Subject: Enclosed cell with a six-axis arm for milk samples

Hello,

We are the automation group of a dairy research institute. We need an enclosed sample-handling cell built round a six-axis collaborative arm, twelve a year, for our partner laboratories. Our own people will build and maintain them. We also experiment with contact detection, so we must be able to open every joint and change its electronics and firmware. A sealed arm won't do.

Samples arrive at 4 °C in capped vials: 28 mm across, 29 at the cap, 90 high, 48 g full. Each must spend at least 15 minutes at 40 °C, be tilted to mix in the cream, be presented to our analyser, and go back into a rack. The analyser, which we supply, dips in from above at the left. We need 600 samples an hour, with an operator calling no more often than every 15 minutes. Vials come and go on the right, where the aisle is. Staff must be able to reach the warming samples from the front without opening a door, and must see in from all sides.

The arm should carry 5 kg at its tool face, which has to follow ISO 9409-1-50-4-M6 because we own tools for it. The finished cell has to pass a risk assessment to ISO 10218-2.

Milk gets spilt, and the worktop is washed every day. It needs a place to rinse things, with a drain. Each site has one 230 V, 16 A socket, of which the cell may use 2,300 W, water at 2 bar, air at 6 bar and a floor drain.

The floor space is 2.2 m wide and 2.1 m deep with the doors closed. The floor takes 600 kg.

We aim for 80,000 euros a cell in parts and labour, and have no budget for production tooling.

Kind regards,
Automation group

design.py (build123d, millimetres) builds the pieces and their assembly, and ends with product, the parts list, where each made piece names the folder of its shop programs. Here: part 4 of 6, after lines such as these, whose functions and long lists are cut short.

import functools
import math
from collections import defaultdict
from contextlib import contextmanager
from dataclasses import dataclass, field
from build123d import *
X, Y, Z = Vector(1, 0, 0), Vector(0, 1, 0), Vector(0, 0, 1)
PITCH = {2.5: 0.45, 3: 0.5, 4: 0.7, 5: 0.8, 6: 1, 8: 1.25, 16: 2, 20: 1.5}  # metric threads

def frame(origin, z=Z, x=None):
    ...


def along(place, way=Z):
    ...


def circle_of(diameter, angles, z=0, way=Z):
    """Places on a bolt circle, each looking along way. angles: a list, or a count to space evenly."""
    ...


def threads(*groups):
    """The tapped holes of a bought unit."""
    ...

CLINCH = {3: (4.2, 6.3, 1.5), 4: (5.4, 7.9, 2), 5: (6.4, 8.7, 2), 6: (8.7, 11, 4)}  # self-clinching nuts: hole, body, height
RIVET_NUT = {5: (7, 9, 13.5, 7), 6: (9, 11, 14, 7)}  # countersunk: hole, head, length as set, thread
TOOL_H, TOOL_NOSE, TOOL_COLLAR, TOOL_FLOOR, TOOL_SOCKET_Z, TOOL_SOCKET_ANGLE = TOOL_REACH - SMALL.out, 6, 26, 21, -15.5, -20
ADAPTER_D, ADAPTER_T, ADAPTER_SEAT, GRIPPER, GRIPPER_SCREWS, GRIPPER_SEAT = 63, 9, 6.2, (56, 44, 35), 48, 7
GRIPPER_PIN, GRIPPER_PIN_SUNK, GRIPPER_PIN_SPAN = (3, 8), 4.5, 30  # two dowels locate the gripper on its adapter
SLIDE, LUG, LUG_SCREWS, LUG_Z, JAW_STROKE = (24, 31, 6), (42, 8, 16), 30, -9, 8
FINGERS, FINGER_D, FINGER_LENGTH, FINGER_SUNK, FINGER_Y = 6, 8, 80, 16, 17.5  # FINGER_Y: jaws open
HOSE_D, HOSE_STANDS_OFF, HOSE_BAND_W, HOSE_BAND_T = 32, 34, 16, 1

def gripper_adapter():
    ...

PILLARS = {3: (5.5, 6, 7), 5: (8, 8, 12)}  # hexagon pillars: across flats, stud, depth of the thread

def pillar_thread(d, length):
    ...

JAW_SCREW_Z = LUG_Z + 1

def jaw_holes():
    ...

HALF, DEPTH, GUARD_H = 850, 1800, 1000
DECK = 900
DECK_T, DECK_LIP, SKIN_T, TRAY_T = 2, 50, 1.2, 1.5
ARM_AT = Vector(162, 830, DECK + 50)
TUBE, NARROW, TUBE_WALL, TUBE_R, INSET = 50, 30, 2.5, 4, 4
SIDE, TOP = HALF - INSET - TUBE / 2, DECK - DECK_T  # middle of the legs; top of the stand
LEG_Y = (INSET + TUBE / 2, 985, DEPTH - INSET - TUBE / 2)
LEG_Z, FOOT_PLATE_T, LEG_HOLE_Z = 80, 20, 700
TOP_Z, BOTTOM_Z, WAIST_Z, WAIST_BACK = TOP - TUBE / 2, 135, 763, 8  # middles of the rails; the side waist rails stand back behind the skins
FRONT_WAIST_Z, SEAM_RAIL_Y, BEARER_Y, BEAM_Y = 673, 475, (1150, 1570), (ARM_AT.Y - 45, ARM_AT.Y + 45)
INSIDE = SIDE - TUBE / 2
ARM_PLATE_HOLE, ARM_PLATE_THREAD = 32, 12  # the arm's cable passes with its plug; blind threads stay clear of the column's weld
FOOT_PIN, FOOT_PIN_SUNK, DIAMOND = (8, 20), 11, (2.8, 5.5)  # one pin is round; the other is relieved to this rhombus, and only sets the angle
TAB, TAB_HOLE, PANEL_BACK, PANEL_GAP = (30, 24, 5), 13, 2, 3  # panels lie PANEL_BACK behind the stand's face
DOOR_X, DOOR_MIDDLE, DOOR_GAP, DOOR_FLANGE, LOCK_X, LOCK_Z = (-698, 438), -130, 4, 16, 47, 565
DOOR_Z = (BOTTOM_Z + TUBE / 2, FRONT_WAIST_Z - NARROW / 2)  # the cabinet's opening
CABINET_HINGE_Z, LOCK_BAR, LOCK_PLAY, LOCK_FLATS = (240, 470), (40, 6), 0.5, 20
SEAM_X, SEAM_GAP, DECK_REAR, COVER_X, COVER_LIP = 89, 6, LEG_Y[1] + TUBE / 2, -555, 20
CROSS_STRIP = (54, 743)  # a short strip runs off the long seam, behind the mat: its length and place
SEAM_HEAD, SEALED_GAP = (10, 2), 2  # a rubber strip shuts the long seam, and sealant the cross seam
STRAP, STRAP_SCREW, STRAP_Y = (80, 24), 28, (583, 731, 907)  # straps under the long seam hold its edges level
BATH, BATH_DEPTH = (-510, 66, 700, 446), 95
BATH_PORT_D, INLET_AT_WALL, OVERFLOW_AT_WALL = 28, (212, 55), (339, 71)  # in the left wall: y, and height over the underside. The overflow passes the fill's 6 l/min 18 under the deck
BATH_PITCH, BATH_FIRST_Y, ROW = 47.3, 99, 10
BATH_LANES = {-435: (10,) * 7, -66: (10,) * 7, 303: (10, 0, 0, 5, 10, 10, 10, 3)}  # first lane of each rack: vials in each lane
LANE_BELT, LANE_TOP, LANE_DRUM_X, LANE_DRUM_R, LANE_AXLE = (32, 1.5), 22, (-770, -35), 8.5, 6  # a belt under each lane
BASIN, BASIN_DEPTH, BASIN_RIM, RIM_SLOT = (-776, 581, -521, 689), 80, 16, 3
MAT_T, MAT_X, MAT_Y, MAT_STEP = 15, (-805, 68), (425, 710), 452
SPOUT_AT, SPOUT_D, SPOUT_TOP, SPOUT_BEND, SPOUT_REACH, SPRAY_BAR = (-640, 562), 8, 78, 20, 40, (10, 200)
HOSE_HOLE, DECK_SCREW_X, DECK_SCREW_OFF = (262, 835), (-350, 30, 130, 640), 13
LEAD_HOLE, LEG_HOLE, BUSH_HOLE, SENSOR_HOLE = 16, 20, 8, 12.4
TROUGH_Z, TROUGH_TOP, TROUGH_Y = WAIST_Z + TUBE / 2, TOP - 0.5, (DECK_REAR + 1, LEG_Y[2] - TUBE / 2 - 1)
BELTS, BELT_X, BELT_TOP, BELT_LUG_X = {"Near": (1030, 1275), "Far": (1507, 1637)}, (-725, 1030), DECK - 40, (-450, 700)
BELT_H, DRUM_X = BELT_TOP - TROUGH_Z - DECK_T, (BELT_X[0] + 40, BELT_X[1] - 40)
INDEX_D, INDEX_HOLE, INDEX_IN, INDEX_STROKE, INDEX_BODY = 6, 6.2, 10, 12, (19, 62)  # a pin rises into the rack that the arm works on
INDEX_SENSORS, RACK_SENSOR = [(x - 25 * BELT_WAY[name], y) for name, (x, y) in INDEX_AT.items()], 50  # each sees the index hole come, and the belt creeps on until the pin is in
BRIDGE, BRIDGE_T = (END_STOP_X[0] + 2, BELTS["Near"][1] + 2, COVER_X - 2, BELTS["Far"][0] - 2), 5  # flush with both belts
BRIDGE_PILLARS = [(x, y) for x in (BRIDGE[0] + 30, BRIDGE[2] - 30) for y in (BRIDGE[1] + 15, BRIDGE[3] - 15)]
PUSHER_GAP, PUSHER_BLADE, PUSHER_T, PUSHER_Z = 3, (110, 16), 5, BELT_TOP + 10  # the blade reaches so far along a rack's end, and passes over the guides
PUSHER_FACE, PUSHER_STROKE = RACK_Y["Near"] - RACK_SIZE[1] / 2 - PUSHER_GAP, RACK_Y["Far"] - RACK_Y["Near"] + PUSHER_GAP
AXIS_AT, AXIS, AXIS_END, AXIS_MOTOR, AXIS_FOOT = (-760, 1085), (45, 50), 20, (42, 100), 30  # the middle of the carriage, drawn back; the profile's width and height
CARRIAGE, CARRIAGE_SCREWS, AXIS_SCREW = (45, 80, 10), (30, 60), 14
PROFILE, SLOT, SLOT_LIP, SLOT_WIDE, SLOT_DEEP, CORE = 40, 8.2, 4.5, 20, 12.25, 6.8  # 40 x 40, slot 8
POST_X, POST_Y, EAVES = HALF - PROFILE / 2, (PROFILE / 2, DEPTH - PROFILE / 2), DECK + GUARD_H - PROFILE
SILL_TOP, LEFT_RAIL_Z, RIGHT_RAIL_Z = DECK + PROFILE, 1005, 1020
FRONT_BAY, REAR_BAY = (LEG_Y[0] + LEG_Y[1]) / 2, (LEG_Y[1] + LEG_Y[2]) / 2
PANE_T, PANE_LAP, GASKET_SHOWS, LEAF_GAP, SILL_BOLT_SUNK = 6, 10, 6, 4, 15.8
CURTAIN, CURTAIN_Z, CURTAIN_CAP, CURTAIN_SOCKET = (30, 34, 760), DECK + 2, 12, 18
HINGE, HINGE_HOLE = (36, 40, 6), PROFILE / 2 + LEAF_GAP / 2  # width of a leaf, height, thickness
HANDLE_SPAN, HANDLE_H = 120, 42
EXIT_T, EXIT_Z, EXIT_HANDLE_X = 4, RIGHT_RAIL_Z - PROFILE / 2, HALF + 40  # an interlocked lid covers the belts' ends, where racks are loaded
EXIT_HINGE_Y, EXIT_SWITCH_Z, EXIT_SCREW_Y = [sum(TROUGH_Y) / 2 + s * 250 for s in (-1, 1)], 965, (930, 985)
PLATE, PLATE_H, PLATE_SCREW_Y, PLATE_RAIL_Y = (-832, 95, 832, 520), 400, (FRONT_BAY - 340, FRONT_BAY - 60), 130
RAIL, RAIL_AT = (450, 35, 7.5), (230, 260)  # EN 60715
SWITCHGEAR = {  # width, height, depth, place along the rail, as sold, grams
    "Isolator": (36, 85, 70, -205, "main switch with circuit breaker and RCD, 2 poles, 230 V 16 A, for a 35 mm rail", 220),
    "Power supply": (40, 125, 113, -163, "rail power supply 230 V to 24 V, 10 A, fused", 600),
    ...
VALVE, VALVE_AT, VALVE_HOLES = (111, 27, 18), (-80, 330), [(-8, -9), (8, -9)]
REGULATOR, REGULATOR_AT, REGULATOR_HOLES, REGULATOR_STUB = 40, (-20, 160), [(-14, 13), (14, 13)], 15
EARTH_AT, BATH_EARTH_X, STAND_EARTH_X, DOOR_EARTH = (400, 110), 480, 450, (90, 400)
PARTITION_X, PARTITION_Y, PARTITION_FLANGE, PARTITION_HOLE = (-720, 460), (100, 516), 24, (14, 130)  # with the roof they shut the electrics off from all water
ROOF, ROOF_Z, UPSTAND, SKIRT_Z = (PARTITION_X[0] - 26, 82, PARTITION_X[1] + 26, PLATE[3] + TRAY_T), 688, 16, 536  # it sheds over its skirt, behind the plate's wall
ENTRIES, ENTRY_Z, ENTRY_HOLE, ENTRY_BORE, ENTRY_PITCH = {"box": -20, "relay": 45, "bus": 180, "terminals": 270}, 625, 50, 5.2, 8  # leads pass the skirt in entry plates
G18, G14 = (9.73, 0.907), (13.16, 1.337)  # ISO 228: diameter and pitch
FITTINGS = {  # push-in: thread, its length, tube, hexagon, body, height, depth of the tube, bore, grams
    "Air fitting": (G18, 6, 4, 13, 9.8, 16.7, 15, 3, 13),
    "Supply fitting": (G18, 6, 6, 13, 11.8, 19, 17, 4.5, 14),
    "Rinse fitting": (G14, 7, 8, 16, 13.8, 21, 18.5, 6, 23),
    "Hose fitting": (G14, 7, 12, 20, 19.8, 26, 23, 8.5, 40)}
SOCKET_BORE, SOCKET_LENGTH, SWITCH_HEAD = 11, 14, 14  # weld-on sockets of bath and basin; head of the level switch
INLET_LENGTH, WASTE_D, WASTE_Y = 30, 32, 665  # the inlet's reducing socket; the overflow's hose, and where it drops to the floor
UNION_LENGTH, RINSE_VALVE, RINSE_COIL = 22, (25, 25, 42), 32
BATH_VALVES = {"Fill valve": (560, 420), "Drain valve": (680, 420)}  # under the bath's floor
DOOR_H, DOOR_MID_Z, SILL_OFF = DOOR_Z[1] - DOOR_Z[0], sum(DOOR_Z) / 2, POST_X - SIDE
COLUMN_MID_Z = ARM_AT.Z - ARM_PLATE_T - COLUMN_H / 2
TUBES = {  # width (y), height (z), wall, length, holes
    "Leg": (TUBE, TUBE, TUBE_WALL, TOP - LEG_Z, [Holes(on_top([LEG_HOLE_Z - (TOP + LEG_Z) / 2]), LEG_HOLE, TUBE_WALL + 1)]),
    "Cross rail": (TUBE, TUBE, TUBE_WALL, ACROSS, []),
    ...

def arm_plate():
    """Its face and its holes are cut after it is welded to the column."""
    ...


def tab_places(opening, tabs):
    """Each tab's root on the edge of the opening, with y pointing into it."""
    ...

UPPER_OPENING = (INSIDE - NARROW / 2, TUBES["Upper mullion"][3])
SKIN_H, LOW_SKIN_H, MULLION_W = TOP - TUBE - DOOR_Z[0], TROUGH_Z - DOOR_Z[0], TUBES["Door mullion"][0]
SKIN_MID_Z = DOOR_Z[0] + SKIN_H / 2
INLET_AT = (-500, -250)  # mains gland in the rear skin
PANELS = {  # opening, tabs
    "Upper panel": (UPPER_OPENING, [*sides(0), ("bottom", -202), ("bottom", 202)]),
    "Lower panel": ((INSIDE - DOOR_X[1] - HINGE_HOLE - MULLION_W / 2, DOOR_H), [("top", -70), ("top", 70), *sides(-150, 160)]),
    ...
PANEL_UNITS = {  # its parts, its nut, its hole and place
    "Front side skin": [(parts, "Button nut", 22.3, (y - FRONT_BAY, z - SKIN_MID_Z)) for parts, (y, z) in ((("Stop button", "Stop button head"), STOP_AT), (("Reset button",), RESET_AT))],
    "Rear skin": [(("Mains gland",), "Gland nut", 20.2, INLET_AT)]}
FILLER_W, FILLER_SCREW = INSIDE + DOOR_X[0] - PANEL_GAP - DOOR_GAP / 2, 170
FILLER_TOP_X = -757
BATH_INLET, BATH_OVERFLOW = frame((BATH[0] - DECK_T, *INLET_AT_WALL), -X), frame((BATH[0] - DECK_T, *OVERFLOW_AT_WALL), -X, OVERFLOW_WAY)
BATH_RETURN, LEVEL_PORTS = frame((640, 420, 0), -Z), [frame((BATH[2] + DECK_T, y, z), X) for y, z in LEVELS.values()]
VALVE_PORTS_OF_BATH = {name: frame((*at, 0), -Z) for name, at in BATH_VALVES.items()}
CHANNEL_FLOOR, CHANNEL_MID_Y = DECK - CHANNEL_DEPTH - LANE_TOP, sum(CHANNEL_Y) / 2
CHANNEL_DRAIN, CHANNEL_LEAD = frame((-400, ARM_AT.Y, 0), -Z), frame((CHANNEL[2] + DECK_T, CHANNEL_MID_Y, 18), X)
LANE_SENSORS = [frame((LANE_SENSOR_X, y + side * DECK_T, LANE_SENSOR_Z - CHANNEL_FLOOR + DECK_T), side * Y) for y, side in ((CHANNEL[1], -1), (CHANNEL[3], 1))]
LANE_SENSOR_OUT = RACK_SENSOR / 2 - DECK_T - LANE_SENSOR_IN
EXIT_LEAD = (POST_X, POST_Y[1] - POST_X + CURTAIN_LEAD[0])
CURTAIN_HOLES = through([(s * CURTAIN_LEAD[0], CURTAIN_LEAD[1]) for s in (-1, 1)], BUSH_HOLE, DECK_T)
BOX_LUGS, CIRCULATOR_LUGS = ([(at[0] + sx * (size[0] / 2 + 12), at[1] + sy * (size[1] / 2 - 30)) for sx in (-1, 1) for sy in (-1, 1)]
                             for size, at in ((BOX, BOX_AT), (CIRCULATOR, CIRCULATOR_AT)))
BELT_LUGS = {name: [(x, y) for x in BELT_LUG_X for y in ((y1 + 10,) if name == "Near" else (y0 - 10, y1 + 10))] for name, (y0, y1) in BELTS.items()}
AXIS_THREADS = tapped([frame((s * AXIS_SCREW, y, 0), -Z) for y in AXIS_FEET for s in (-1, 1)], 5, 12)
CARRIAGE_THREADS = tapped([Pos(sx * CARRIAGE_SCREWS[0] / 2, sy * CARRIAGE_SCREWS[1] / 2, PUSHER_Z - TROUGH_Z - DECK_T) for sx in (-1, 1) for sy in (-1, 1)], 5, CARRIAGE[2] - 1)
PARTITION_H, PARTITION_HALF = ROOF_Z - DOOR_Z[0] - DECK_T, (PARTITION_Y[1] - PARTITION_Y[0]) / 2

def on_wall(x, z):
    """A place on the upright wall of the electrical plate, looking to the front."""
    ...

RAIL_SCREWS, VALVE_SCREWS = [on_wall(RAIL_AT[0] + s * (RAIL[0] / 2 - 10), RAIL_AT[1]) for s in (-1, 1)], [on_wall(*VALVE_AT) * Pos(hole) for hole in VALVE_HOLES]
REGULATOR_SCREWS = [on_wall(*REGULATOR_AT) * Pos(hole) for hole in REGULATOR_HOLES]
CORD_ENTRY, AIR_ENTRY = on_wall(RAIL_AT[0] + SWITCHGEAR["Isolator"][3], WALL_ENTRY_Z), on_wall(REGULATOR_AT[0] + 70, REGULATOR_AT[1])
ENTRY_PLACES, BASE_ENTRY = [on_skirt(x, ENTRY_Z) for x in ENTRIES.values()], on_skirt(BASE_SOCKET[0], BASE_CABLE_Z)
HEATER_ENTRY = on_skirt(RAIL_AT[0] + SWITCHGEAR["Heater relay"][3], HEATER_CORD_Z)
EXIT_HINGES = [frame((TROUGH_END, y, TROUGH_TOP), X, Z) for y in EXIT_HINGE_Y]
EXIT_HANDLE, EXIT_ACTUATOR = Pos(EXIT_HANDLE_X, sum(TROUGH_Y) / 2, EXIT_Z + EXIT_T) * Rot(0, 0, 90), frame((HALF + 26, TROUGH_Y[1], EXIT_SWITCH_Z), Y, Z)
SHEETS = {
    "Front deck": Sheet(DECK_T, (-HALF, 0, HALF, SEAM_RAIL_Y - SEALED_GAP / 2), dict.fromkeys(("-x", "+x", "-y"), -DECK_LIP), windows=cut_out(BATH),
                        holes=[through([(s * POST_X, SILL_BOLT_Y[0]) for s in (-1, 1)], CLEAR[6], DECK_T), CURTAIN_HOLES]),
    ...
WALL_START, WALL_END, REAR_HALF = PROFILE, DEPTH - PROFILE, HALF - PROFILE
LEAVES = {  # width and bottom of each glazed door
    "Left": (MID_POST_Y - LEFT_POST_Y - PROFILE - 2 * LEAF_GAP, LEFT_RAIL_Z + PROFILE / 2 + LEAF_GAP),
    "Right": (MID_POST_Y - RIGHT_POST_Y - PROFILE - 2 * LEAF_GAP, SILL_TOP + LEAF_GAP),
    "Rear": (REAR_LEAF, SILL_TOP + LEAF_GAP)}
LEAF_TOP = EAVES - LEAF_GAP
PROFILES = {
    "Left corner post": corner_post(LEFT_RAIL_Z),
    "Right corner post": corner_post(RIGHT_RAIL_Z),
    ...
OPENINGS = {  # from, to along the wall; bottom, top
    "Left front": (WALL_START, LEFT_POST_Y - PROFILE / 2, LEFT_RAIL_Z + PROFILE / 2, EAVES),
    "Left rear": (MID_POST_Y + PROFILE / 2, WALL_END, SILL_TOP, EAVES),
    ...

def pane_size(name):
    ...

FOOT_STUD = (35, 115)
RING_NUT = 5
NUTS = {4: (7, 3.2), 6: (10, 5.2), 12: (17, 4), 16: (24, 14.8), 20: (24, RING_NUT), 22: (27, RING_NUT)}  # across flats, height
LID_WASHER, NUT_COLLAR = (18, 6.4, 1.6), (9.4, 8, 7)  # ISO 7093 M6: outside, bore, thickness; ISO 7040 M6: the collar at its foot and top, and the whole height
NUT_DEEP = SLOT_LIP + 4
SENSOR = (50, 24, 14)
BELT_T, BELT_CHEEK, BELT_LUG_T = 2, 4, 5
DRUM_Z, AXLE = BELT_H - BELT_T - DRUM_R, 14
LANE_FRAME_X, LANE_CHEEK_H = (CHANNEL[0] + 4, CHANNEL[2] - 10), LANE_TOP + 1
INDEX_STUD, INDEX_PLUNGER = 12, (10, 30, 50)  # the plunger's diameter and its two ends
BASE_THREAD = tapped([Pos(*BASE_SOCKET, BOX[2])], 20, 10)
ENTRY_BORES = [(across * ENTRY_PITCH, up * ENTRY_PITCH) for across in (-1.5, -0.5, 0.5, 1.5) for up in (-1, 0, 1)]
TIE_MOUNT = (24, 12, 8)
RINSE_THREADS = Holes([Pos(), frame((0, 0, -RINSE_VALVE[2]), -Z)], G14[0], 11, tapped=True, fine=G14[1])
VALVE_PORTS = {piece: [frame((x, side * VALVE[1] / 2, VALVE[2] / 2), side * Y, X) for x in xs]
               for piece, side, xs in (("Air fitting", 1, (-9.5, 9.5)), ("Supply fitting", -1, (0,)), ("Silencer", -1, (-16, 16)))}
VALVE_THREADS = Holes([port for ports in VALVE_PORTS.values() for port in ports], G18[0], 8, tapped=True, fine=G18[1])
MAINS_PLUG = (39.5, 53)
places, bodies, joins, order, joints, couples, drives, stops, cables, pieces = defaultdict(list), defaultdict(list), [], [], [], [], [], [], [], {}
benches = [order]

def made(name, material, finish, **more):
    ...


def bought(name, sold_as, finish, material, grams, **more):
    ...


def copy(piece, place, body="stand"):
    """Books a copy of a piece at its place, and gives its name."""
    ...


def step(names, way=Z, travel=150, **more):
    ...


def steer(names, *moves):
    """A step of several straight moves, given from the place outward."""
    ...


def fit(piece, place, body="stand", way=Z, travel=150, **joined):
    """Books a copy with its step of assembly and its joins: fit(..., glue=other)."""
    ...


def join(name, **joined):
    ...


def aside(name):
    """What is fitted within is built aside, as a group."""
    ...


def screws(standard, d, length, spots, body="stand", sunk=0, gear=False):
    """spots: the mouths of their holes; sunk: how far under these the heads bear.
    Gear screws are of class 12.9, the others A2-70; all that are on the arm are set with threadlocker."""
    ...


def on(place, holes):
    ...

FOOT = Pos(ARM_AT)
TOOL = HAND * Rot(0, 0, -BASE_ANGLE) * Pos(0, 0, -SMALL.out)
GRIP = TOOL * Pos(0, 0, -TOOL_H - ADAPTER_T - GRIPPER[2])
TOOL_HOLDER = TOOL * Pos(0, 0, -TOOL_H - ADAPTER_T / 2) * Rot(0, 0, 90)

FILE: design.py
def build_gripper():
    face = TOOL * Pos(0, 0, -TOOL_H)
    with aside("adapter"):
        adapter = fit("Gripper adapter", face, "hand")
        fit("Tool pin", on(face, gripper_adapter()[3])[0] * Pos(0, 0, -6), "hand", press=adapter)
        pins = [copy("Gripper pin", p * Pos(0, 0, -GRIPPER_PIN_SUNK), "hand") for p in on(face, gripper_adapter()[5])]
        step(pins, -Z, 20)
        join(adapter, press=pins)
    step(["@adapter"], -Z, 40)
    screws("ISO4762", 6, 10, on(face, gripper_adapter()[1]), "hand", sunk=ADAPTER_SEAT)
    fit("Tool hose holder", TOOL_HOLDER, "hand", -Z, 40, clamp=adapter)
    sides = {"front jaw": GRIP, "rear jaw": GRIP * Rot(0, 0, 180)}
    body, slides = copy("Gripper body", GRIP, "hand"), [copy(f"{name.split()[0].title()} base jaw", place, name) for name, place in sides.items()]
    step([body, *slides], -Z, 40)
    screws("ISO4762", 4, 35, [GRIP * p for p in circle_of(GRIPPER_SCREWS, (0, 180), 0, -Z)], "hand", sunk=GRIPPER_SEAT)
    for name, place in sides.items():
        at = place * Pos(0, -FINGER_Y, LUG_Z - JAW_SCREW_Z)
        with aside(name):
            jaw = fit("Gripper jaw", at, name)
            fingers = [copy("Finger", p * Pos(0, 0, -FINGER_SUNK), name) for p in on(at, jaw_holes()[1])]
            step(fingers, -Z, 40)
            join(jaw, glue=fingers)  # retaining compound: they work wet
            for finger, mouth in zip(fingers, on(at, jaw_holes()[1])):
                fit("Finger sleeve", mouth, name, -Z, 70, press=finger)
        step([f"@{name}"], along(place, -Y), 40)
        screws("ISO4762", 4, 16, on(at, jaw_holes()[0]), name)
        joints.append({"name": name, "type": "slide", "on": "hand", "moves": name, "at": GRIP.position, "axis": along(place, Y), "range": [0, JAW_STROKE]})
    couples.append({"follows": "rear jaw", "drive": "front jaw", "ratio": 1, "between": slides[::-1], "unit": True})
    drives.append({"joint": "front jaw", "by": [body, slides[0]], "rated": 70, "peak": 70, "speed": 80, "brake": False})
    stops.extend({"joint": "front jaw", "at": end, "between": [slides[0], body]} for end in (0, JAW_STROKE))


STEEL, STAINLESS, WHITE, BRUSHED = "mild steel S235", "stainless steel 304", "#eeeee6 paint", "brushed stainless steel"


def male(d, z0, z1, pitch=None):
    return {"male": True, "d": d, "pitch": pitch or PITCH[d], "from": [0, 0, z0], "to": [0, 0, z1]}


def female(d, z0, z1, pitch=None):
    return {**male(d, z0, z1, pitch), "male": False}

def list_cell_pieces():
    for name in SHEETS:
        made(name, STAINLESS, BRUSHED)
    for name in (*TUBES, "Lock bar", "Arm plate", "Panel tab", "Foot plate", "Column foot"):
        made(name, STEEL, WHITE)
    for name in PROFILES:
        made(name, "aluminium 6063-T6", "anodised aluminium")
    for name in OPENINGS:
        w, h = pane_size(name)
        made(f"{name} pane", "PC", "clear")
        bought(f"{name} gasket", f"glazing strip for slot 8 and 6 mm panes, {2 * (w + h):.0f} long", "black rubber", "rubber EPDM", round(0.12 * (w + h)))
    for name in ("Spout", "Spray bar", "Rack pin"):
        made(name, STAINLESS, "stainless steel")
    pieces["Foot plate"]["threads"] = [female(16, 0, FOOT_PLATE_T)]
    made("Electrical plate", "galvanised steel DX51D", "zinc steel")
    made("Mat", "foam", "#14608c foam")
    made("Column seal", "rubber EPDM", "black rubber")
    made("Hood", "acrylic", "clear")
    made("Funnel", "acrylic", "clear")
    made("Exit lid", "PET", "clear")
    made("Front pane", "PC", "clear")
    made("Belt rack", "acetal (POM)", "#efe9bd plastic")
    made("Transfer bridge", "acetal (POM)", "white plastic")
    made("Hood end", "acrylic", "black plastic")
    made("Lane stop", "acetal (POM)", "black plastic")
    made("Bottle holder", "resin", "white plastic")
    bought("Vial", "sample vial 28 x 90 with cap, filled with milk", "#fbf3e6 plastic", "PP", 48, prop=True)
    bought("Bottle", "reagent bottle 30 x 118 with cap, filled", "#f5f3dc plastic", "HDPE", 70, prop=True)
    bought("Clear bottle", "rinse bottle 30 x 118 with cap, filled", "#dde2e4 plastic", "PP", 70, prop=True)
    bought("Levelling foot", "stainless machine foot M16, plate 80, 800 kg", "stainless steel", "stainless steel", 420, threads=[male(16, *FOOT_STUD)])
    pieces["Lock nut"], pieces["Hinge nut"] = {"bought": "ISO4032 M16"}, {"bought": "ISO4032 M6", "finish": "stainless steel"}
    bought("Lid washer", f"large washer ISO7093 M6, {LID_WASHER[0]} x {LID_WASHER[2]}, A2", "stainless steel", "stainless steel", 2.8)
    pieces["Lid nut"] = {"bought": "ISO7040 M6", "finish": "stainless steel"}
    for d in (5, 6):
        bought(f"Slot nut M{d}", f"quarter-turn nut for slot 8, M{d}", "zinc steel", "steel", 3.5, threads=[female(d, 3 - SLOT_LIP, -NUT_DEEP)])
    for name in ("Fixed hinge leaf", "Moving hinge leaf"):
        bought(name, "profile hinge 72 x 40, opens 180", "grey steel", "zinc", 50)
    bought("Door handle", f"bow handle {HANDLE_SPAN}", "black plastic", "PA6", 45)
    bought("Door switch", "coded safety switch 24 V, two channels, assured on at 8 mm", "#e8b014 plastic", "PBT", 22)
    bought("Door actuator", "coded actuator for a safety switch", "black plastic", "PBT", 20)
    bought("Door catch", "magnetic door stop for profile 40, 30 N", "black plastic", "PA6", 45)
    bought("Door strike", "steel strike for a magnetic door stop", "zinc steel", "steel", 52)
    bought("Post cap", "end cap for profile 40 x 40", "grey plastic", "PA6", 6)
    curtain = "safety light curtain bar 24 V 6 W, type 4, field 730, resolution 30"
    bought("Curtain housing", curtain, "#f2c200 paint", "aluminium", 500)
    bought("Curtain window", curtain, "black plastic", "PC", 480, threads=[{**male(12, 0, 0, 1), "from": [CURTAIN_SOCKET, 0, CURTAIN[2] + 4], "to": [CURTAIN_SOCKET, 0, CURTAIN[2] + 16]}])
    bought("Left curtain plug", "M12 cable socket, 5 pins, orange", "orange plastic", "TPU", 7, threads=[female(12, 0, 10, 1)])
    bought("Right curtain plug", "M12 cable socket, 5 pins, black", "black plastic", "TPU", 7, threads=[female(12, 0, 10, 1)])
    for name, finish, grams in (("Tower stem", "aluminium", 40), ("Tower base", "black plastic", 35), ("Green tier", "#12a04a plastic", 30), ("Amber tier", "#d8c018 plastic", 30),
                                ("Red tier", "#a81e28 plastic", 30), ("Tower cap", "black plastic", 10)):
        bought(name, "signal tower 36, three LED tiers, 24 V 3 W, on a stem", finish, "PC", grams)
    for name, (y0, y1) in BELTS.items():
        conveyor = f"belt conveyor {y1 - y0} x {BELT_X[1] - BELT_X[0]} with drum motor 24 V 40 W, 0.19 m/s, inputs for run, creep and direction, side guides, skids and end stops"
        bought(f"{name} belt frame", conveyor, "stainless steel", "stainless steel and aluminium", 8500 + 14 * (y1 - y0))
        bought(f"{name} drum", conveyor, "stainless steel", "stainless steel", 6 * (y1 - y0))
        bought(f"{name} belt", conveyor, "#f7f7f0 plastic", "TPU", 7.7 * (y1 - y0))
    axis = f"toothed-belt linear axis {AXIS[0]}, stroke {PUSHER_STROKE:g}, with motor and controller 24 V 2 A, 40 N, 0.7 m/s, inputs for out and back, outputs at both ends"
    bought("Transfer axis", axis, "anodised aluminium", "aluminium", 2200, threads=threads(AXIS_THREADS))
    bought("Transfer carriage", axis, "anodised aluminium", "aluminium", 190, threads=threads(CARRIAGE_THREADS))
    bought("Bridge pillar", f"hexagon pillar M5, {BELT_H - BRIDGE_T:g} long, with a stud of {PILLARS[5][1]}", "stainless steel", "stainless steel", 27,
           threads=[*threads(pillar_thread(5, BELT_H - BRIDGE_T)), male(5, 0, -PILLARS[5][1])])
    conveyor = f"twin-lane mini belt conveyor, belts {LANE_BELT[0]} wide, {LANE_FRAME_X[1] - LANE_FRAME_X[0]} long, two reversible DC gear motors 24 V 3 W, 0.06 m/s, IP65"
    bought("Lane frame", conveyor, "anodised aluminium", "aluminium", 2400)
    bought("Lane drum", conveyor, "stainless steel", "stainless steel", 50)
    bought("Lane belt", conveyor, "#f7f7f0 plastic", "TPU", 85)
    solenoid = f"locking solenoid 24 V 6 W with diode, 5 N, sprung pin {INDEX_D}, stroke {INDEX_STROKE}, stud M12 x 1, IP65"
    bought("Index solenoid", solenoid, "stainless steel", "stainless steel and copper", 105, threads=[male(12, 0, -INDEX_STUD, 1)])
    bought("Index pin", solenoid, "stainless steel", "stainless steel", 19)
    lock = "quarter-turn cabinet latch 22, double bit, cam 39"
    bought("Lock housing", lock, "chrome", "zinc", 45, threads=[male(22, 0, -12, 1.5)])
    bought("Lock plug", lock, "blackened steel", "zinc", 25)
    bought("Lock cam", lock, "zinc steel", "steel", 16)
    for name, d, sold_as in (("Barrel nut", 22, "thin nut M22 x 1.5"), ("Button nut", 22, "fixing ring M22 x 1.5"), ("Gland nut", 20, "thin nut M20 x 1.5")):
        bought(name, sold_as, "nickel", "brass", 9, threads=[female(d, 0, 5, 1.5)])
    button = "mushroom emergency stop 22, latching, 2 NC, 24 V 3 A, with yellow disc"
    bought("Stop button", button, "yellow plastic", "PA6", 35, threads=[male(22, 0, -13, 1.5)])
    bought("Stop button head", button, "red plastic", "PA6", 16)
    bought("Mains gland", "cord gland M20 x 1.5 for a 9 mm cord", "grey plastic", "PA6", 10, threads=[male(20, 0, -9)])
    bought("Base connector", "hybrid circular connector M20, 48 V 30 A and bus, with its plug", "nickel", "brass", 90, threads=[male(20, 0, 1 - BASE_THREAD.depth)])
    bought("Base grommet", f"split grommet for a {ARM_PLATE_HOLE} mm hole and a 9 mm cable", "black rubber", "rubber EPDM", 7)
    bought("Entry plate", f"push-in cable entry plate for a {ENTRY_HOLE} mm hole, {len(ENTRY_BORES)} membranes for leads of 3 to 5 mm, IP65", "grey rubber", "TPE", 16)
    bought("Seam strip", f"T profile {SEAM_HEAD[0]} x {SEAM_HEAD[1] + DECK_T} for a {SEAM_GAP} mm joint", "black rubber", "rubber EPDM", 20)
    bought("Cross strip", f"self-adhesive sealing strip {SEAM_HEAD[0]} x {SEAM_HEAD[1]}, {CROSS_STRIP[0]} long", "black rubber", "rubber EPDM", 1.2)
    bought("Seam sealant", "bead of food-grade silicone sealant", "#a9abab rubber", "silicone", 7)
    bought("Tie mount", "screw-on cable tie mount with a brass insert M5", "black plastic", "PA6", 3, threads=[female(5, 0, -TIE_MOUNT[2])])
    bought("Lead grommet", f"push-in grommet for a {LEAD_HOLE} mm hole, with a membrane to pierce for one or two leads of 4 to 6 mm", "black rubber", "rubber EPDM", 1.5)  # the membrane closes round each lead, and is left out
    for name, hole, grams in (("Hose grommet", HOSE_D + 8, 5), ("Leg grommet", LEG_HOLE, 2)):
        bought(name, f"push-in grommet for a {hole} mm hole", "black rubber", "rubber EPDM", grams)
    bought("Lead bush", f"flanged cable bush for a {BUSH_HOLE} hole", "black rubber", "rubber EPDM", 0.3)
    for d in CLINCH:
        pieces[f"Clinch nut M{d}"] = {"bought": f"CLINCH M{d}"}
    for d in (5, 6):  # the kind that is sold for stainless sheet
        pieces[f"Clinch nut M{d}"].update(material="hardened stainless steel", finish="stainless steel")
    for d, (_, _, length, thread) in RIVET_NUT.items():
        bought(f"Rivet nut M{d}", f"blind rivet nut M{d}, countersunk head, sheet 1.5-3.5, steel", "zinc steel", "steel", 1.7 * (d - 4), threads=[female(d, thread - length, -length)])
    bought("Toothed washer", "toothed lock washer DIN 6798 A 4.3", "zinc steel", "spring steel", 0.1)
    bought("Spout union", "weld-on push-in union for tube 8, G1/4 male", "stainless steel", STAINLESS, 40, threads=[male(G14[0], -UNION_LENGTH, -UNION_LENGTH - 9, G14[1])])
    bought("Tube plug", "ribbed plug for tube 10 x 1", "grey plastic", "LDPE", 0.5)
    bought("Level switch", "optical level switch 24 V, G1/4, change-over output 0.5 A", "brass", "PSU", 12, threads=[male(G14[0], 4, SOCKET_LENGTH, G14[1])])
    bought("Inlet socket", f"weld-on reducing socket {WASTE_D} to G1/4", "stainless steel", STAINLESS, 65, threads=[female(G14[0], 18, INLET_LENGTH, G14[1])])
    bought("Overflow elbow", f"weld-on elbow 90 degrees, bore {BATH_PORT_D}, with a push-in socket for a {WASTE_D} mm waste hose", "stainless steel", STAINLESS, 210)
    bought("Weld socket", "weld-on socket G1/4", "stainless steel", STAINLESS, 20, threads=[female(G14[0], 0, SOCKET_LENGTH, G14[1])])
    for name, (thread, length, tube, *_, grams) in FITTINGS.items():
        bought(name, f"push-in fitting G1/{8 if thread == G18 else 4}, {tube} mm tube, straight, 10 bar", "nickel", "brass", grams, threads=[male(thread[0], 0, -length, thread[1])])
    bought("Rinse valve", "water solenoid valve 2/2, G1/4, 24 V DC 5 W, closed at rest, with flow limiter 3 l/min", "brass", "brass", 190, threads=threads(RINSE_THREADS))
    bought("Fill valve", "water solenoid valve 2/2, G1/4, 24 V DC 5 W, closed at rest, with backflow preventer, 6 l/min", "brass", "brass", 210, threads=threads(RINSE_THREADS))
    bought("Drain valve", "direct-acting solenoid drain valve 2/2, G1/4, bore 8, from 0 bar, 24 V DC 8 W, closed at rest", "stainless steel", "stainless steel", 210, threads=threads(RINSE_THREADS))
    bought("Weld nipple", "weld-on nipple G1/4", "stainless steel", STAINLESS, 28, threads=[male(G14[0], SOCKET_LENGTH, SOCKET_LENGTH + 9, G14[1])])
    bought("Bumper", "self-adhesive bumper 20 x 12", "black rubber", "rubber", 4)
    bought("Control box", "robot control box 230 V, 48 V 12.5 A (25 A peak), adjustable power limit, safety inputs, safety-rated joint limits, 16 outputs 24 V fused at 2 A, fieldbus, fan", "light grey paint", "steel", 15000, threads=threads(BASE_THREAD))
    bought("Circulator", "bath circulator 230 V 1500 W, pump 10 l/min, with thermostat and thermal cut-out", "light grey paint", "stainless steel", 9000)
    bought("Earth terminal", "crimp ring terminal M4, 2.5 mm2", "tin", "copper", 1.5)
    bought("Mounting rail", f"top-hat rail 35 x 7.5 x {RAIL[0]}", "zinc steel", "steel", 160)
    for name, (*_, sold_as, grams) in SWITCHGEAR.items():
        bought(name, sold_as, "yellow plastic" if name == "Safety relay" else "light grey plastic", "PA6", grams)
    valve = "5/2 air valve with spring return, G1/8, solenoid 24 V DC 3 W with plug and diode"
    bought("Valve", valve, "aluminium", "aluminium", 66, threads=threads(VALVE_THREADS))
    bought("Valve coil", valve, "black plastic", "pa6 over copper", 55)
    bought("Silencer", "sintered silencer G1/8", "brass", "brass", 8, threads=[male(G18[0], 0, -6, G18[1])])
    bought("Regulator", "air filter regulator 0.5 to 8 bar with gauge, push-in 6", "light grey plastic", "aluminium", 190)
    bought("Earth stud", "weld-on earthing stud M4 x 10 with flange 14, stainless", "stainless steel", STAINLESS, 2.1, threads=[male(4, 2, 10)])
    pieces["Earth nut"] = {"bought": "ISO4032 M4"}
    bought("Reset button", "push button 22, 1 NO, 24 V 3 A", "blue plastic", "PA6", 28, threads=[male(22, 0, -13, 1.5)])
    sensor = "light sensor M12 x 1 with background suppression, 24 V, range adjustable 25 to 80, spot 2"  # set to 60 under belts and bridge, and to 40 at the lanes
    bought("Rack sensor", sensor, "nickel", "brass", 25, threads=[male(12, -RACK_SENSOR / 2, RACK_SENSOR / 2, 1)])
    bought("Sensor nut", "thin nut M12 x 1", "nickel", "brass", 4, threads=[female(12, 0, NUTS[12][1], 1)])
    bought("Mains plug", "European mains plug CEE 7/7, 16 A, rewireable", "black plastic", "PVC", 42)


WALLS = {  # outer face of the stand, x along it, y up, z outward
    "front": frame((0, INSET, 0), -Y, X), "rear": frame((0, DEPTH - INSET, 0), Y, -X),
    "left": frame((INSET - HALF, 0, 0), -X, -Y), "right": frame((HALF - INSET, 0, 0), X, Y)}
UPPER_PANEL_Z = TOP - TUBE - UPPER_OPENING[1] / 2
PANEL_PLACES = [  # piece, wall, middle of the opening
    *[("Upper panel", "front", (s * (NARROW + UPPER_OPENING[0]) / 2, UPPER_PANEL_Z)) for s in (-1, 1)],
    ("Lower panel", "front", (INSIDE - PANELS["Lower panel"][0][0] / 2, DOOR_MID_Z)),
    ("Front side skin", "left", (-FRONT_BAY, SKIN_MID_Z)), ("Front side skin", "right", (FRONT_BAY, SKIN_MID_Z)),
    ("Rear left skin", "left", (-REAR_BAY, SKIN_MID_Z)), ("Rear right skin", "right", (REAR_BAY, DOOR_Z[0] + LOW_SKIN_H / 2)), ("Rear skin", "rear", (0, SKIN_MID_Z))]
FILLER_TABS = [WALLS["front"] * Pos(-INSIDE, DOOR_MID_Z + s * FILLER_SCREW, -SKIN_T) * Rot(0, 0, -90) for s in (-1, 1)]
FILLER_TABS += [WALLS["front"] * Pos(FILLER_TOP_X, DOOR_Z[1], -SKIN_T) * Rot(0, 0, 180)]
PLATE_AT, ROOF_AT = Pos(0, 0, DOOR_Z[0]), Pos(0, 0, ROOF_Z)
COLUMN_AT = frame((ARM_AT.X, ARM_AT.Y, COLUMN_MID_Z), Y, Z)
MAINS_PLUG_AT = frame((200 - INLET_AT[0], DEPTH + 90, MAINS_PLUG[0] / 2), -X, Y)  # on the floor behind the cell


earth_lugs = {}


def earth_point(name, spot, carrier, body="stand"):
    """A stud of its own on bare metal, with a ring terminal whose wire leaves along -x."""
    fit("Earth stud", spot, body, along(spot), 20, weld=carrier)
    for piece, z in (("Earth terminal", 1), ("Toothed washer", 2), ("Earth nut", 2.5)):
        fit(piece, spot * Pos(0, 0, z), body, along(spot), 20)
    earth_lugs[name] = spot * frame((-18, 0, 3.5), -X)


def build_stand():
    """A weldment, powder-coated as a whole."""
    stock = []

    def weld(piece, place, way, *others):
        name = fit(piece, place, way=way, travel=70, weld=list(others))
        stock.append((name, place, piece))
        return name

    legs = {(s, y): weld("Leg", frame((s * SIDE, y, (TOP + LEG_Z) / 2), -s * X, Z), Z) for s in (-1, 1) for y in LEG_Y}
    for (s, y), leg in legs.items():
        weld("Foot plate", Pos(s * SIDE, y, LEG_Z - FOOT_PLATE_T), -Z, leg)
    sill, waist, low = {}, {}, {}
    for s in (-1, 1):
        front, rear = [legs[s, y] for y in LEG_Y[:2]], [legs[s, y] for y in LEG_Y[1:]]
        lying = lambda y, z, back=0, turn=90: Pos(s * (SIDE - back), y, z) * Rot(0, 0, turn)
        low[s] = weld("Plate rail", lying(FRONT_BAY, BOTTOM_Z), s * X, *front)
        weld("Rear side rail", lying(REAR_BAY, BOTTOM_Z), s * X, *rear)
        waist[s] = weld("Front side rail", lying(FRONT_BAY, WAIST_Z, WAIST_BACK), s * X, *front), weld("Rear side rail", lying(REAR_BAY, WAIST_Z, WAIST_BACK), s * X, *rear)
        sill[s] = weld("Front sill rail", lying(FRONT_BAY, TOP_Z, turn=-90 * s), s * X, *front)
    weld("Rear sill rail", Pos(-SIDE, REAR_BAY, TOP_Z) * Rot(0, 0, 90), -X, legs[-1, LEG_Y[1]], legs[-1, LEG_Y[2]])
    pair = lambda y: (legs[-1, y], legs[1, y])
    bottom = [weld("Cross rail", Pos(0, y, BOTTOM_Z), Z, *pair(y)) for y in LEG_Y]
    weld("Cross rail", Pos(0, PLATE_RAIL_Y, BOTTOM_Z), -Z, low[-1], low[1])
    front_waist = weld("Front waist rail", Pos(0, LEG_Y[0], FRONT_WAIST_Z), -Y, *pair(LEG_Y[0]))
    top = [weld(piece, Pos(0, y, TOP_Z), Z, *pair(y)) for piece, y in zip(("Cross rail", "Deck rail", "Rear rail"), LEG_Y)]
    weld("Deck rail", Pos(0, SEAM_RAIL_Y, TOP_Z), Z, sill[-1], sill[1])
    beams = [weld("Arm beam", Pos(0, y, WAIST_Z), -Z, waist[-1][0], waist[1][0]) for y in BEAM_Y]
    for y in BEARER_Y:
        weld("Trough bearer", Pos(0, y, WAIST_Z), -Z, waist[-1][1], waist[1][1])
    upright = lambda x, z, back=0: frame((x, LEG_Y[0] + back, z), -Y, Z)
    weld("Upper mullion", upright(0, UPPER_PANEL_Z), -Y, front_waist, top[0])
    weld("Door mullion", upright(DOOR_X[0] - HINGE_HOLE, DOOR_MID_Z, SKIN_T), -Y, front_waist, bottom[0])
    weld("Door mullion", upright(DOOR_X[1] + HINGE_HOLE, DOOR_MID_Z), -Y, front_waist, bottom[0])
    weld("Lock bar", frame((DOOR_MIDDLE, INSET + DOOR_FLANGE + LOCK_BAR[1] / 2, DOOR_MID_Z), -Y, Z), -Y, front_waist, bottom[0])
    with aside("column"):  # welded first, and then faced, tapped and reamed on the mill
        foot = weld("Column foot", Pos(ARM_AT.X, ARM_AT.Y, TROUGH_Z), Z)
        plate = weld("Arm plate", FOOT, Z, weld("Column", COLUMN_AT, Z, foot))
    step(["@column"], Z, 130)
    join(foot, weld=beams)

    def tube_at(spot):
        for name, place, piece in stock:
            if piece in TUBES:
                (width, height, _, length, _), p = TUBES[piece], (place.inverse() * spot).position
                if abs(p.X) < length / 2 and abs(p.Y) < width / 2 and abs(p.Z) < height / 2:
                    return name

    tabs = [WALLS[wall] * Pos(*middle, -PANEL_BACK - SKIN_T) * tab for piece, wall, middle in PANEL_PLACES for tab in tab_places(*PANELS[piece])]
    for tab in tabs + FILLER_TABS:
        fit("Panel tab", tab * Pos(0, 0, -TAB[2]), way=along(tab), travel=20, weld=tube_at(tab * Pos(0, -3, -3)))
    nut_for = {hole: f"Rivet nut M{d}" for d, (hole, *_) in RIVET_NUT.items()}
    drilled = [(name, place, holes) for name, place, piece in stock if piece in TUBES for holes in TUBES[piece][4] if holes.countersink]
    for name, place, seats in drilled:
        for spot in on(place, seats):
            fit(nut_for[seats.d], spot, way=along(spot), travel=20, crimp=name)
    for s, y in ((-1, LEG_Y[0]), (1, LEG_Y[0]), (1, LEG_Y[2])):
        fit("Leg grommet", frame((s * INSIDE, y, LEG_HOLE_Z), -s * X), way=-s * X, travel=20, snap=legs[s, y])
    for s, y in legs:
        with aside(f"foot {s} {y:g}"):
            fit("Levelling foot", Pos(s * SIDE, y, 0))
            fit("Lock nut", Pos(s * SIDE, y, LEG_Z - FOOT_PLATE_T - NUTS[16][1]))
        step([f"@foot {s} {y:g}"], -Z, 70)
    earth_point("stand", frame((STAND_EARTH_X, BEAM_Y[0], WAIST_Z - TUBE / 2), -Z, X), beams[0])
    pins = [copy(piece, p * Pos(0, 0, -FOOT_PIN_SUNK)) for piece, p in zip(("Foot pin", "Diamond pin"), on(FOOT, arm_plate()[2]))]
    step(pins, Z, 30)
    join(plate, press=pins)


def clinch_nuts(d, mouths, sheet, t=DECK_T):
    """Pressed into the far face of a sheet."""
    for mouth in mouths:
        fit(f"Clinch nut M{d}", mouth * frame((0, 0, -t), -Z), way=-along(mouth), travel=10, press=sheet)


def shut_in_electrics():
    """Two partitions and the drip roof; the circulator and all water pipes stay outside."""
    feet, heads = SHEETS["Partition"].holes
    for x, out in zip(PARTITION_X, (-X, X)):
        at = frame((x, sum(PARTITION_Y) / 2, DOOR_Z[0] + DECK_T), out, Z)
        with aside(f"partition {x}"):
            clinch_nuts(5, on(at, heads), fit("Partition", at), TRAY_T)
        step([f"@partition {x}"], Z, PARTITION_H)
        steer([copy("Button screw M5x8", spot) for spot in on(at, feet)], 20 * Z, 20 * out, PARTITION_H * Z)
    with aside("drip roof"):
        roof = fit("Drip roof", ROOF_AT)
        for piece, spot in [*[("Entry plate", spot) for spot in ENTRY_PLACES], ("Base grommet", BASE_ENTRY)]:
            fit(piece, ROOF_AT * spot, way=Y, travel=20, snap=roof)
        fit("Mains gland", ROOF_AT * HEATER_ENTRY, way=Y, travel=30)
        fit("Gland nut", ROOF_AT * HEATER_ENTRY * Pos(0, 0, -TRAY_T - RING_NUT), way=-Y, travel=30)
    step(["@drip roof"], Z, 170)
    screws("ISO7380", 5, 8, on(ROOF_AT, SHEETS["Drip roof"].holes[0]))


def build_cabinet():
    with aside("electrical plate"):
        plate = fit("Electrical plate", PLATE_AT)
        for d, holes in zip((5, 4, 3), SHEETS["Electrical plate"].holes[1:]):
            clinch_nuts(d, on(PLATE_AT, holes), plate)
        for name, lugs in (("Control box", BOX_LUGS), ("Circulator", CIRCULATOR_LUGS)):
            fit(name, PLATE_AT * Pos(0, 0, DECK_T), travel=450)
            screws("ISO7380", 5, 10, [PLATE_AT * Pos(x, y, DECK_T + BELT_LUG_T) for x, y in lugs])
        fit("Base connector", on(PLATE_AT * Pos(0, 0, DECK_T), BASE_THREAD)[0], travel=60)
        at = PLATE_AT * on_wall(*RAIL_AT)
        rail = fit("Mounting rail", at, way=-Y, travel=30)
        screws("ISO7380", 4, 6, [PLATE_AT * p * Pos(0, 0, 1) for p in RAIL_SCREWS])
        for name, (_, _, _, x, *_) in SWITCHGEAR.items():
            fit(name, at * Pos(x, 0, 0), way=-Y, travel=30, snap=rail)
        valve = PLATE_AT * on_wall(*VALVE_AT)
        step([copy("Valve", valve), copy("Valve coil", valve)], -Y, 30)
        screws("ISO4762", 3, 25, [PLATE_AT * p * Pos(0, 0, VALVE[2]) for p in VALVE_SCREWS])
        for piece, ports in VALVE_PORTS.items():
            for port in ports:
                fit(piece, valve * port, way=along(valve * port), travel=15)
        fit("Regulator", PLATE_AT * on_wall(*REGULATOR_AT), way=-Y, travel=30)
        screws("ISO4762", 4, 45, [PLATE_AT * p * Pos(0, 0, REGULATOR) for p in REGULATOR_SCREWS])
        fit("Lead grommet", PLATE_AT * AIR_ENTRY, way=-Y, travel=20, snap=plate)
        gland = PLATE_AT * CORD_ENTRY * frame((0, 0, -DECK_T), -Z)
        fit("Mains gland", gland, way=Y, travel=30)
        fit("Gland nut", gland * Pos(0, 0, -DECK_T - RING_NUT), way=-Y, travel=30)
        fit("Earth terminal", PLATE_AT * on_wall(*EARTH_AT), way=-Y, travel=30)
        fit("Toothed washer", PLATE_AT * on_wall(*EARTH_AT) * Pos(0, 0, 1), way=-Y, travel=30)
        screws("ISO7380", 4, 6, [PLATE_AT * on_wall(*EARTH_AT) * Pos(0, 0, 1.5)])
        shut_in_electrics()
    steer(["@electrical plate"], 12 * Z, -2 * HALF * X)
    for spot in on(PLATE_AT, SHEETS["Electrical plate"].holes[0]):
        steer([copy("Button screw M5x16", spot)], 40 * Z, math.copysign(100, spot.position.X) * X)


def hinges(name, spots, body, way, swing=180):
    """Both leaves of each hinge; z of a spot points off the door's face and x onto the door."""
    for spot in spots:
        leaves = [copy("Fixed hinge leaf", spot), copy("Moving hinge leaf", spot, body)]
        step(leaves, way, 30)
    pin = spots[0] * Pos(0, 0, HINGE[2])
    joints.append({"name": name, "type": "hinge", "on": "stand", "moves": body, "at": pin.position, "axis": -along(pin, Y), "range": [0, swing]})
    return [[spot * Pos(side * HINGE_HOLE, 0, HINGE[2]) for spot in spots] for side in (-1, 1)]


def close_stand():
    fit("Filler panel", frame((DOOR_X[0], INSET + SKIN_T, DOOR_MID_Z), -Y, -X), way=-Y, travel=30)
    screws("ISO7380", 5, 8, [tab * Pos(0, TAB_HOLE, SKIN_T) for tab in FILLER_TABS])
    for side, x, inward in (("Left", DOOR_X[0], X), ("Right", DOOR_X[1], -X)):
        body, face = f"{side.lower()} cabinet door", frame((x, INSET, DOOR_MID_Z), -Y, inward)
        lock, latch = frame((DOOR_MIDDLE - inward.X * LOCK_X, INSET, LOCK_Z), -Y, inward), f"{side.lower()} cabinet lock"
        with aside(body):
            door = fit(f"{side} cabinet door", face * Pos(0, 0, -TRAY_T), body)
            earth_point(body, frame((x + inward.X * DOOR_EARTH[0], INSET + TRAY_T, DOOR_EARTH[1]), Y, inward), door, body)
            step([copy("Lock housing", lock, body), copy("Lock plug", lock, latch)], -Y, 40)
            fit("Barrel nut", lock * Pos(0, 0, -TRAY_T - RING_NUT), body, Y, 40)
            fixed, moving = hinges(body, [frame((x, INSET, z), -Y, inward) for z in CABINET_HINGE_Z], body, -Y)
            screws("ISO10642", 6, 16, moving, body)
            step([copy("Hinge nut", p * Pos(0, 0, -HINGE[2] - TRAY_T - NUTS[6][1]), body) for p in moving], Y, 20)
        step([f"@{body}"], -Y, 60)
        screws("ISO10642", 6, 20, fixed)
        steer([copy("Lock cam", lock, latch)], 50 * Y, -1200 * inward)
        joints[-1]["after"] = {latch: 90}
        joints.append({"name": latch, "type": "hinge", "on": body, "moves": latch, "at": lock.position, "axis": -Y, "range": [0, 90]})
        stops.append({"joint": body, "at": 0, "between": [door, "Lock bar-1"]})
    for piece, wall, middle in PANEL_PLACES:
        face, label = WALLS[wall] * Pos(*middle, -PANEL_BACK), f"{piece} {wall} {middle[0]:.0f}"
        out, turned_over = along(face), (piece, wall) == ("Front side skin", "left")
        with aside(label):
            fit(piece, face * (Rot(0, 180, 0) if turned_over else Pos(0, 0, -SKIN_T)))
            for parts, nut, _, (x, y) in PANEL_UNITS.get(piece, ()):
                spot = face * Pos(-x if turned_over else x, y)
                step([copy(part, spot) for part in parts], out, 70)
                fit(nut, spot * Pos(0, 0, -SKIN_T - RING_NUT), way=-out, travel=60)
        step([f"@{label}"], out, 70)
        screws("ISO7380", 5, 8, [face * tab * Pos(0, TAB_HOLE) for tab in tab_places(*PANELS[piece])])
    fit("Mains plug", MAINS_PLUG_AT, travel=50)


ON_STAND, ON_DECK = Pos(0, 0, TOP), Pos(0, 0, DECK)
BATH_AT, CHANNEL_AT = Pos(0, 0, TOP - BATH_DEPTH), Pos(0, 0, CHANNEL_FLOOR - DECK_T)
BASIN_AT, TROUGH_AT = Pos(0, 0, DECK + MAT_T - BASIN_DEPTH), Pos(0, 0, TROUGH_Z)
RINSE_VALVE_AT, VALVE_OUTLET = Pos(*SPOUT_AT, TOP - UNION_LENGTH), frame((0, 0, -RINSE_VALVE[2]), -Z)
BATH_VALVES_AT = {name: BATH_AT * Pos(*at, -SOCKET_LENGTH) * Rot(0, 0, -90) for name, at in BATH_VALVES.items()}


BATH_RACKS = {first: "Bath rack" if len(lanes) == 7 else "Wide bath rack" for first, lanes in BATH_LANES.items()}

def rack_pins(rack, floor, well):
    for spot in on(floor * Pos(0, 0, -TRAY_T), SHEETS[rack].holes[0]):
        fit("Rack pin", spot, weld=well)


def belt_drums(name, piece, axles, conveyor, belt, rated):
    """Books both drums of a belt with their joints, and gives their names."""
    names = [f"{name} drum", f"{name} idler"]
    drums = [copy(piece, axle, body) for axle, body in zip(axles, names)]
    joints.extend({"name": body, "type": "hinge", "on": "stand", "moves": body, "at": axle.position, "axis": Y} for axle, body in zip(axles, names))
    couples.append({"follows": names[1], "drive": names[0], "between": drums[::-1], "belt": belt})
    drives.append({"joint": names[0], "by": [conveyor, drums[0]], "rated": rated, "peak": round(1.5 * rated, 2), "speed": 360, "brake": False})
    return drums


def index_pin(name, spot):
    solenoid, pin = copy("Index solenoid", spot), copy("Index pin", spot, name)
    step([solenoid, pin], Z, 40)
    fit("Sensor nut", spot * Pos(0, 0, -DECK_T - NUTS[12][1]), way=-Z, travel=40)
    joints.append({"name": name, "type": "slide", "on": "stand", "moves": name, "at": spot.position, "axis": -Z, "range": [0, INDEX_STROKE]})
    stops.extend({"joint": name, "at": end, "between": [pin, solenoid]} for end in (0, INDEX_STROKE))
    drives.append({"joint": name, "by": [solenoid, pin], "rated": 5, "peak": 5, "speed": 200, "brake": False})


def light_sensor(spot, out):
    """Through a sheet and between two nuts. spot: on the sheet's face, looking off it; out: how far the sensor's middle lies off that face."""
    way = along(spot)
    fit("Rack sensor", spot * Pos(0, 0, out), way=way, travel=40)
    fit("Sensor nut", spot, way=way, travel=50)
    fit("Sensor nut", spot * Pos(0, 0, -DECK_T - NUTS[12][1]), way=-way, travel=40)


def cross_transfer(floor):
    """With the near belt at rest, the pusher slides the rack at its stop over the bridge and onto the far belt."""
    step([copy("Bridge pillar", floor * Pos(at)) for at in BRIDGE_PILLARS], Z, 80)
    at = Pos(0, 0, BELT_TOP - BRIDGE_T)
    fit("Transfer bridge", at, travel=60)
    screws("ISO10642", 5, 12, on(at, SHEETS["Transfer bridge"].holes[0]))
    at = Pos(0, 0, PUSHER_Z)
    fit("Pusher", at, "pusher", travel=60)
    screws("ISO7380", 5, 12, on(at, SHEETS["Pusher"].holes[0]), "pusher")
    unit = ["Transfer axis-1", "Transfer carriage-1"]
    joints.append({"name": "pusher", "type": "slide", "on": "stand", "moves": "pusher", "at": (*AXIS_AT, PUSHER_Z - CARRIAGE[2]), "axis": Y, "range": [0, PUSHER_STROKE]})
    stops.extend({"joint": "pusher", "at": end, "between": unit[::-1]} for end in (0, PUSHER_STROKE))
    drives.append({"joint": "pusher", "by": unit, "rated": 40, "peak": 60, "speed": 700, "brake": False})


def tie_mounts(deck):
    spots = on(ON_STAND, SHEETS[deck].holes[4])
    step([copy("Tie mount", spot * Pos(0, 0, -DECK_T)) for spot in spots], -Z, 20)
    screws("ISO7380", 5, 8, spots)


def build_deck():
    # the wells are TIG-welded under their deck sheets; the welds that shut their corners aren't drawn
    bolts, leads, nuts, sensors, solenoids, hinge_nuts, axis_bolts = (on(TROUGH_AT, holes) for holes in SHEETS["Trough"].holes)
    floor = TROUGH_AT * Pos(0, 0, DECK_T)
    with aside("trough"):
        trough = fit("Trough", TROUGH_AT)
        clinch_nuts(5, nuts, trough)
        clinch_nuts(6, hinge_nuts, trough)
        for name, spot in zip(BELTS, solenoids):
            index_pin(f"{name.lower()} index pin", spot)
        for spot in sensors:
            light_sensor(spot, 0)
        step([copy("Transfer axis", floor * Pos(AXIS_AT)), copy("Transfer carriage", floor * Pos(AXIS_AT), "pusher")], Z, 120)
        screws("ISO7380", 5, 10, [spot * frame((0, 0, -DECK_T), -Z) for spot in axis_bolts])
    step(["@trough"], Z, 130)
    screws("ISO7380", 5, 16, bolts)
    for spot in leads:
        fit("Lead grommet", spot, travel=20, snap=trough)
    for name in BELTS:
        axles = [floor * frame((x, BELTS[name][0], DRUM_Z), Y) for x in DRUM_X]
        conveyor, belt = copy(f"{name} belt frame", floor), copy(f"{name} belt", floor)
        step([conveyor, belt, *belt_drums(name.lower(), f"{name} drum", axles, conveyor, belt, 3)], Z, 130)
        screws("ISO7380", 5, 10, [floor * Pos(x, y, BELT_LUG_T) for x, y in BELT_LUGS[name]])
    cross_transfer(floor)
    with aside("front deck"):
        deck = fit("Front deck", ON_STAND)
        bath = fit("Bath", BATH_AT, way=-Z, weld=deck)
        for piece, port in (("Inlet socket", BATH_INLET), ("Overflow elbow", BATH_OVERFLOW)):
            fit(piece, BATH_AT * port, way=-X, travel=30, weld=bath)
        fit("Mat stop", ON_DECK, weld=deck)
        for first, rack in BATH_RACKS.items():
            rack_pins(rack, BATH_AT * Pos(first, BATH_FIRST_Y, DECK_T), bath)
        for port in (BATH_RETURN, *LEVEL_PORTS):
            fit("Weld socket", BATH_AT * port, way=along(port), travel=30, weld=bath)
        for piece, at in BATH_VALVES_AT.items():
            fit("Weld nipple", BATH_AT * VALVE_PORTS_OF_BATH[piece], way=-Z, travel=30, weld=bath)
            fit(piece, at, way=-Z, travel=30)
            fit("Hose fitting", at * VALVE_OUTLET, way=-Z, travel=30)
        for piece, port, z in (("Hose fitting", BATH_INLET, INLET_LENGTH), ("Hose fitting", BATH_RETURN, SOCKET_LENGTH), *[("Level switch", port, 0) for port in LEVEL_PORTS]):
            fit(piece, BATH_AT * port * Pos(0, 0, z), way=along(port), travel=60)
        earth_point("bath", BATH_AT * frame((BATH_EARTH_X, BATH[3] - 40, 0), -Z, X), bath)
        for spot in CURTAIN_HOLES.places:
            fit("Lead bush", ON_STAND * spot, way=-Z, travel=20, press=deck)
    step(["@front deck"], Z, 250)
    with aside("left deck"):
        deck = fit("Left deck", ON_STAND)
        channel = fit("Channel", CHANNEL_AT, way=-Z, weld=deck)
        rack_pins("Channel rack", Pos(0, 0, CHANNEL_FLOOR), channel)
        fit("Weld socket", CHANNEL_AT * CHANNEL_DRAIN, way=-Z, weld=channel)
        fit("Hose fitting", CHANNEL_AT * CHANNEL_DRAIN * Pos(0, 0, SOCKET_LENGTH), way=-Z)
        fit("Lead grommet", CHANNEL_AT * CHANNEL_LEAD, way=X, travel=20, snap=channel)
        fit("Spout union", Pos(*SPOUT_AT, TOP), way=-Z, weld=deck)
        tie_mounts("Left deck")
        for spot in LANE_SENSORS:
            light_sensor(CHANNEL_AT * spot, LANE_SENSOR_OUT)
        fit("Rinse valve", RINSE_VALVE_AT, way=-Z)
        fit("Rinse fitting", RINSE_VALVE_AT * VALVE_OUTLET, way=-Z)
    steer(["@left deck"], 20 * Z, -7.5 * X, 200 * Z)
    with aside("right deck"):
        deck = fit("Right deck", ON_STAND)
        for y in STRAP_Y:
            at = Pos(SEAM_X, y, TOP - DECK_T)
            clinch_nuts(5, on(at, SHEETS["Seam strap"].holes[0]), fit("Seam strap", at, way=-Z, travel=20))
        screws("ISO7380", 5, 8, on(ON_STAND, SHEETS["Right deck"].holes[3]))
        tie_mounts("Right deck")
    steer(["@right deck"], 45 * X, 15 * Z, 155 * X, 200 * Z)
    screws("ISO7380", 5, 8, on(ON_STAND, SHEETS["Left deck"].holes[3]))
    for name in ("Left deck", "Right deck"):
        screws("ISO7380", 5, 16, on(ON_STAND, SHEETS[name].holes[0]))
        fit("Lead grommet", on(ON_STAND, SHEETS[name].holes[2])[0], travel=20, snap=f"{name}-1")
    fit("Hose grommet", Pos(*HOSE_HOLE, DECK), travel=20, snap=deck)
    strip, bead, collar = copy("Seam strip", ON_STAND), copy("Seam sealant", Pos(0, SEAM_RAIL_Y, TOP)), copy("Column seal", Pos(ARM_AT.X, ARM_AT.Y, DECK))
    steer([strip], 5 * Z, -600 * Y, 100 * Z)
    order.extend([{"put": [bead], "in_place": "poured"}, {"put": [collar], "in_place": "opened"}])  # the collar is cut through at the back, and glued shut
    join(strip, glue=["Left deck-1", deck])
    join(bead, glue=["Front deck-1", "Left deck-1", deck])
    join(collar, glue=deck)
    fit("Cross strip", ON_DECK, travel=20, glue="Left deck-1")
    screws("ISO7380", 5, 8, on(COLUMN_AT, TUBES["Column"][4][0]))
    fit("Rear cover", ON_STAND, travel=70)
    with aside("rear deck strip"):
        fit("Lead bush", Pos(*EXIT_LEAD, DECK), way=-Z, travel=20, press=fit("Rear deck strip", ON_STAND))
    step(["@rear deck strip"], Z, 70)


def slot_nuts(spots, d=6, body="stand"):
    """spots: on a profile's face, x along its slot."""
    for spot in spots:
        step([copy(f"Slot nut M{d}", spot, body)], along(spot), 15, turn={"at": spot.position, "axis": along(spot), "angle": 90})


def mount(piece, at, xs=(0,), body="stand", height=SENSOR[2]):
    """A fitting with a seat as thick as a hinge leaf, screwed to a slot."""
    slot_nuts([at * Pos(x, 0) for x in xs], body=body)
    name = fit(piece, at, body, along(at), 30)
    screws("ISO7380", 6, 16, [at * Pos(x, 0, height) for x in xs], body, sunk=height - HINGE[2])
    return name


def profile(piece, start, way, up, come, travel, body="stand", ends=(0, 1)):
    """A member from start along way. Its connector screws are started first; their heads then slide along the slots of its neighbours."""
    at, length = frame(start, up, way), PROFILES[piece][0]
    name = f"{piece} {len(places[piece]) + 1}"
    with aside(name):
        fit(piece, at, body)
        screws("ISO7380", 8, 20, [at * (frame((-SLOT_LIP, 0, 0), -X), frame((length + SLOT_LIP, 0, 0), X))[end] for end in ends], body)
    step([f"@{name}"], come, travel)
    return at


def glaze(name, wall, come, body="stand"):
    """wall: the middle plane of the profiles, x along it and y up."""
    a, b, bottom, top = OPENINGS[name]
    at, label = wall * Pos((a + b) / 2, (bottom + top) / 2), f"{name} pane {len(places[name + ' pane']) + 1}"
    with aside(label):
        fit(f"{name} pane", at, body)
        benches[-1].append({"put": [copy(f"{name} gasket", at, body)], "in_place": "wound"})
    step([f"@{label}"], come, b - a + 40)


def hang(name, body, hinge_side, way, outward, switch, catch, swing=180):
    """A glazed door. hinge_side: its edge on the floor plan; way: from there across the door. switch, catch: how far along."""
    (width, bottom), start = LEAVES[name], Vector(hinge_side)
    stile, height = "Short stile" if name == "Left" else "Long stile", LEAF_TOP - bottom
    face = lambda s, z, side, x: frame(start + way * s + Z * z + outward * side * PROFILE / 2, outward * side, x)
    inner = lambda s, z: face(s, z, -1, Z.cross(-outward))
    with aside(body):
        fit(stile, frame(start + way * PROFILE / 2 + Z * bottom, way, Z), body)
        for z, come in ((bottom + PROFILE / 2, -Z), (LEAF_TOP - PROFILE / 2, Z)):
            profile(f"{name} door rail", start + way * PROFILE + Z * z, way, Z, come, 60, body)
        glaze(f"{name} door", frame(start, way.cross(Z), way), way, body)
        fit(stile, frame(start + way * (width - PROFILE / 2) + Z * bottom, way, Z), body, Z, height + 10)
        mount("Door handle", face(width - PROFILE / 2, bottom + height / 2, 1, Z), (-HANDLE_SPAN / 2, HANDLE_SPAN / 2), body, HANDLE_H)
        mount("Door actuator", inner(switch, LEAF_TOP - PROFILE / 2) * Rot(0, 0, 180), body=body)
        spot = inner(catch, LEAF_TOP - PROFILE / 2)
        slot_nuts([spot], body=body)
        strike = fit("Door strike", spot, body, -outward, 30)
        screws("ISO10642", 6, 16, [spot * Pos(0, 0, HINGE[2])], body)
    step([f"@{body}"], outward, 80)
    heights = (bottom + 150, LEAF_TOP - 150)
    slot_nuts([face(-LEAF_GAP - PROFILE / 2, z, 1, Z) for z in heights])
    slot_nuts([face(PROFILE / 2, z, 1, Z) for z in heights], body=body)
    fixed, moving = hinges(body, [face(-LEAF_GAP / 2, z, 1, way) for z in heights], body, outward, swing)
    screws("ISO10642", 6, 16, fixed)
    screws("ISO10642", 6, 16, moving, body)
    mount("Door switch", inner(switch, EAVES + PROFILE / 2))
    stops.append({"joint": body, "at": 0, "between": [strike, mount("Door catch", inner(catch, EAVES + PROFILE / 2))]})


def cover_exit():
    """The lid folds outward on the trough's end. Lifting it stops the arm; the belts only creep then, so that a whole belt is loaded or cleared at one opening."""
    wall, body = frame((HALF, 0, 0), X, Y), "exit lid"
    slot_nuts([wall * Pos(y, RIGHT_RAIL_Z) for y in EXIT_SCREW_Y], 5)
    fit("Exit plate", wall, way=X, travel=30)
    screws("ISO7380", 5, 10, on(wall, SHEETS["Exit plate"].holes[0]))
    mount("Door switch", frame((POST_X, WALL_END, EXIT_SWITCH_Z), -Y, Z))
    with aside(body):
        lid = fit("Exit lid", Pos(0, 0, EXIT_Z), body)
        fixed, moving = hinges(body, EXIT_HINGES, body, X)
        screws("ISO10642", 6, 20, moving, body)
        for piece, at, xs, height in (("Door handle", EXIT_HANDLE, (-HANDLE_SPAN / 2, HANDLE_SPAN / 2), HANDLE_H), ("Door actuator", EXIT_ACTUATOR, (0,), SENSOR[2])):
            fit(piece, at, body, along(at), 30)
            screws("ISO7380", 6, 20, [at * Pos(x, 0, height) for x in xs], body, sunk=height - HINGE[2])
        for spot in on(Pos(0, 0, EXIT_Z), SHEETS["Exit lid"].holes[0]):  # large washers spare the plastic, and lock nuts stay on at a light torque
            for piece, behind in (("Lid washer", EXIT_T), ("Lid nut", EXIT_T + LID_WASHER[2])):
                steer([copy(piece, spot * frame((0, 0, -behind), -Z), body)], -20 * along(spot), -120 * Z)
    step([f"@{body}"], Z, 150)
    screws("ISO10642", 6, 16, fixed)
    joints[-1]["holds_by"] = "hand"
    stops.append({"joint": body, "at": 0, "between": [lid, "Trough-1"]})
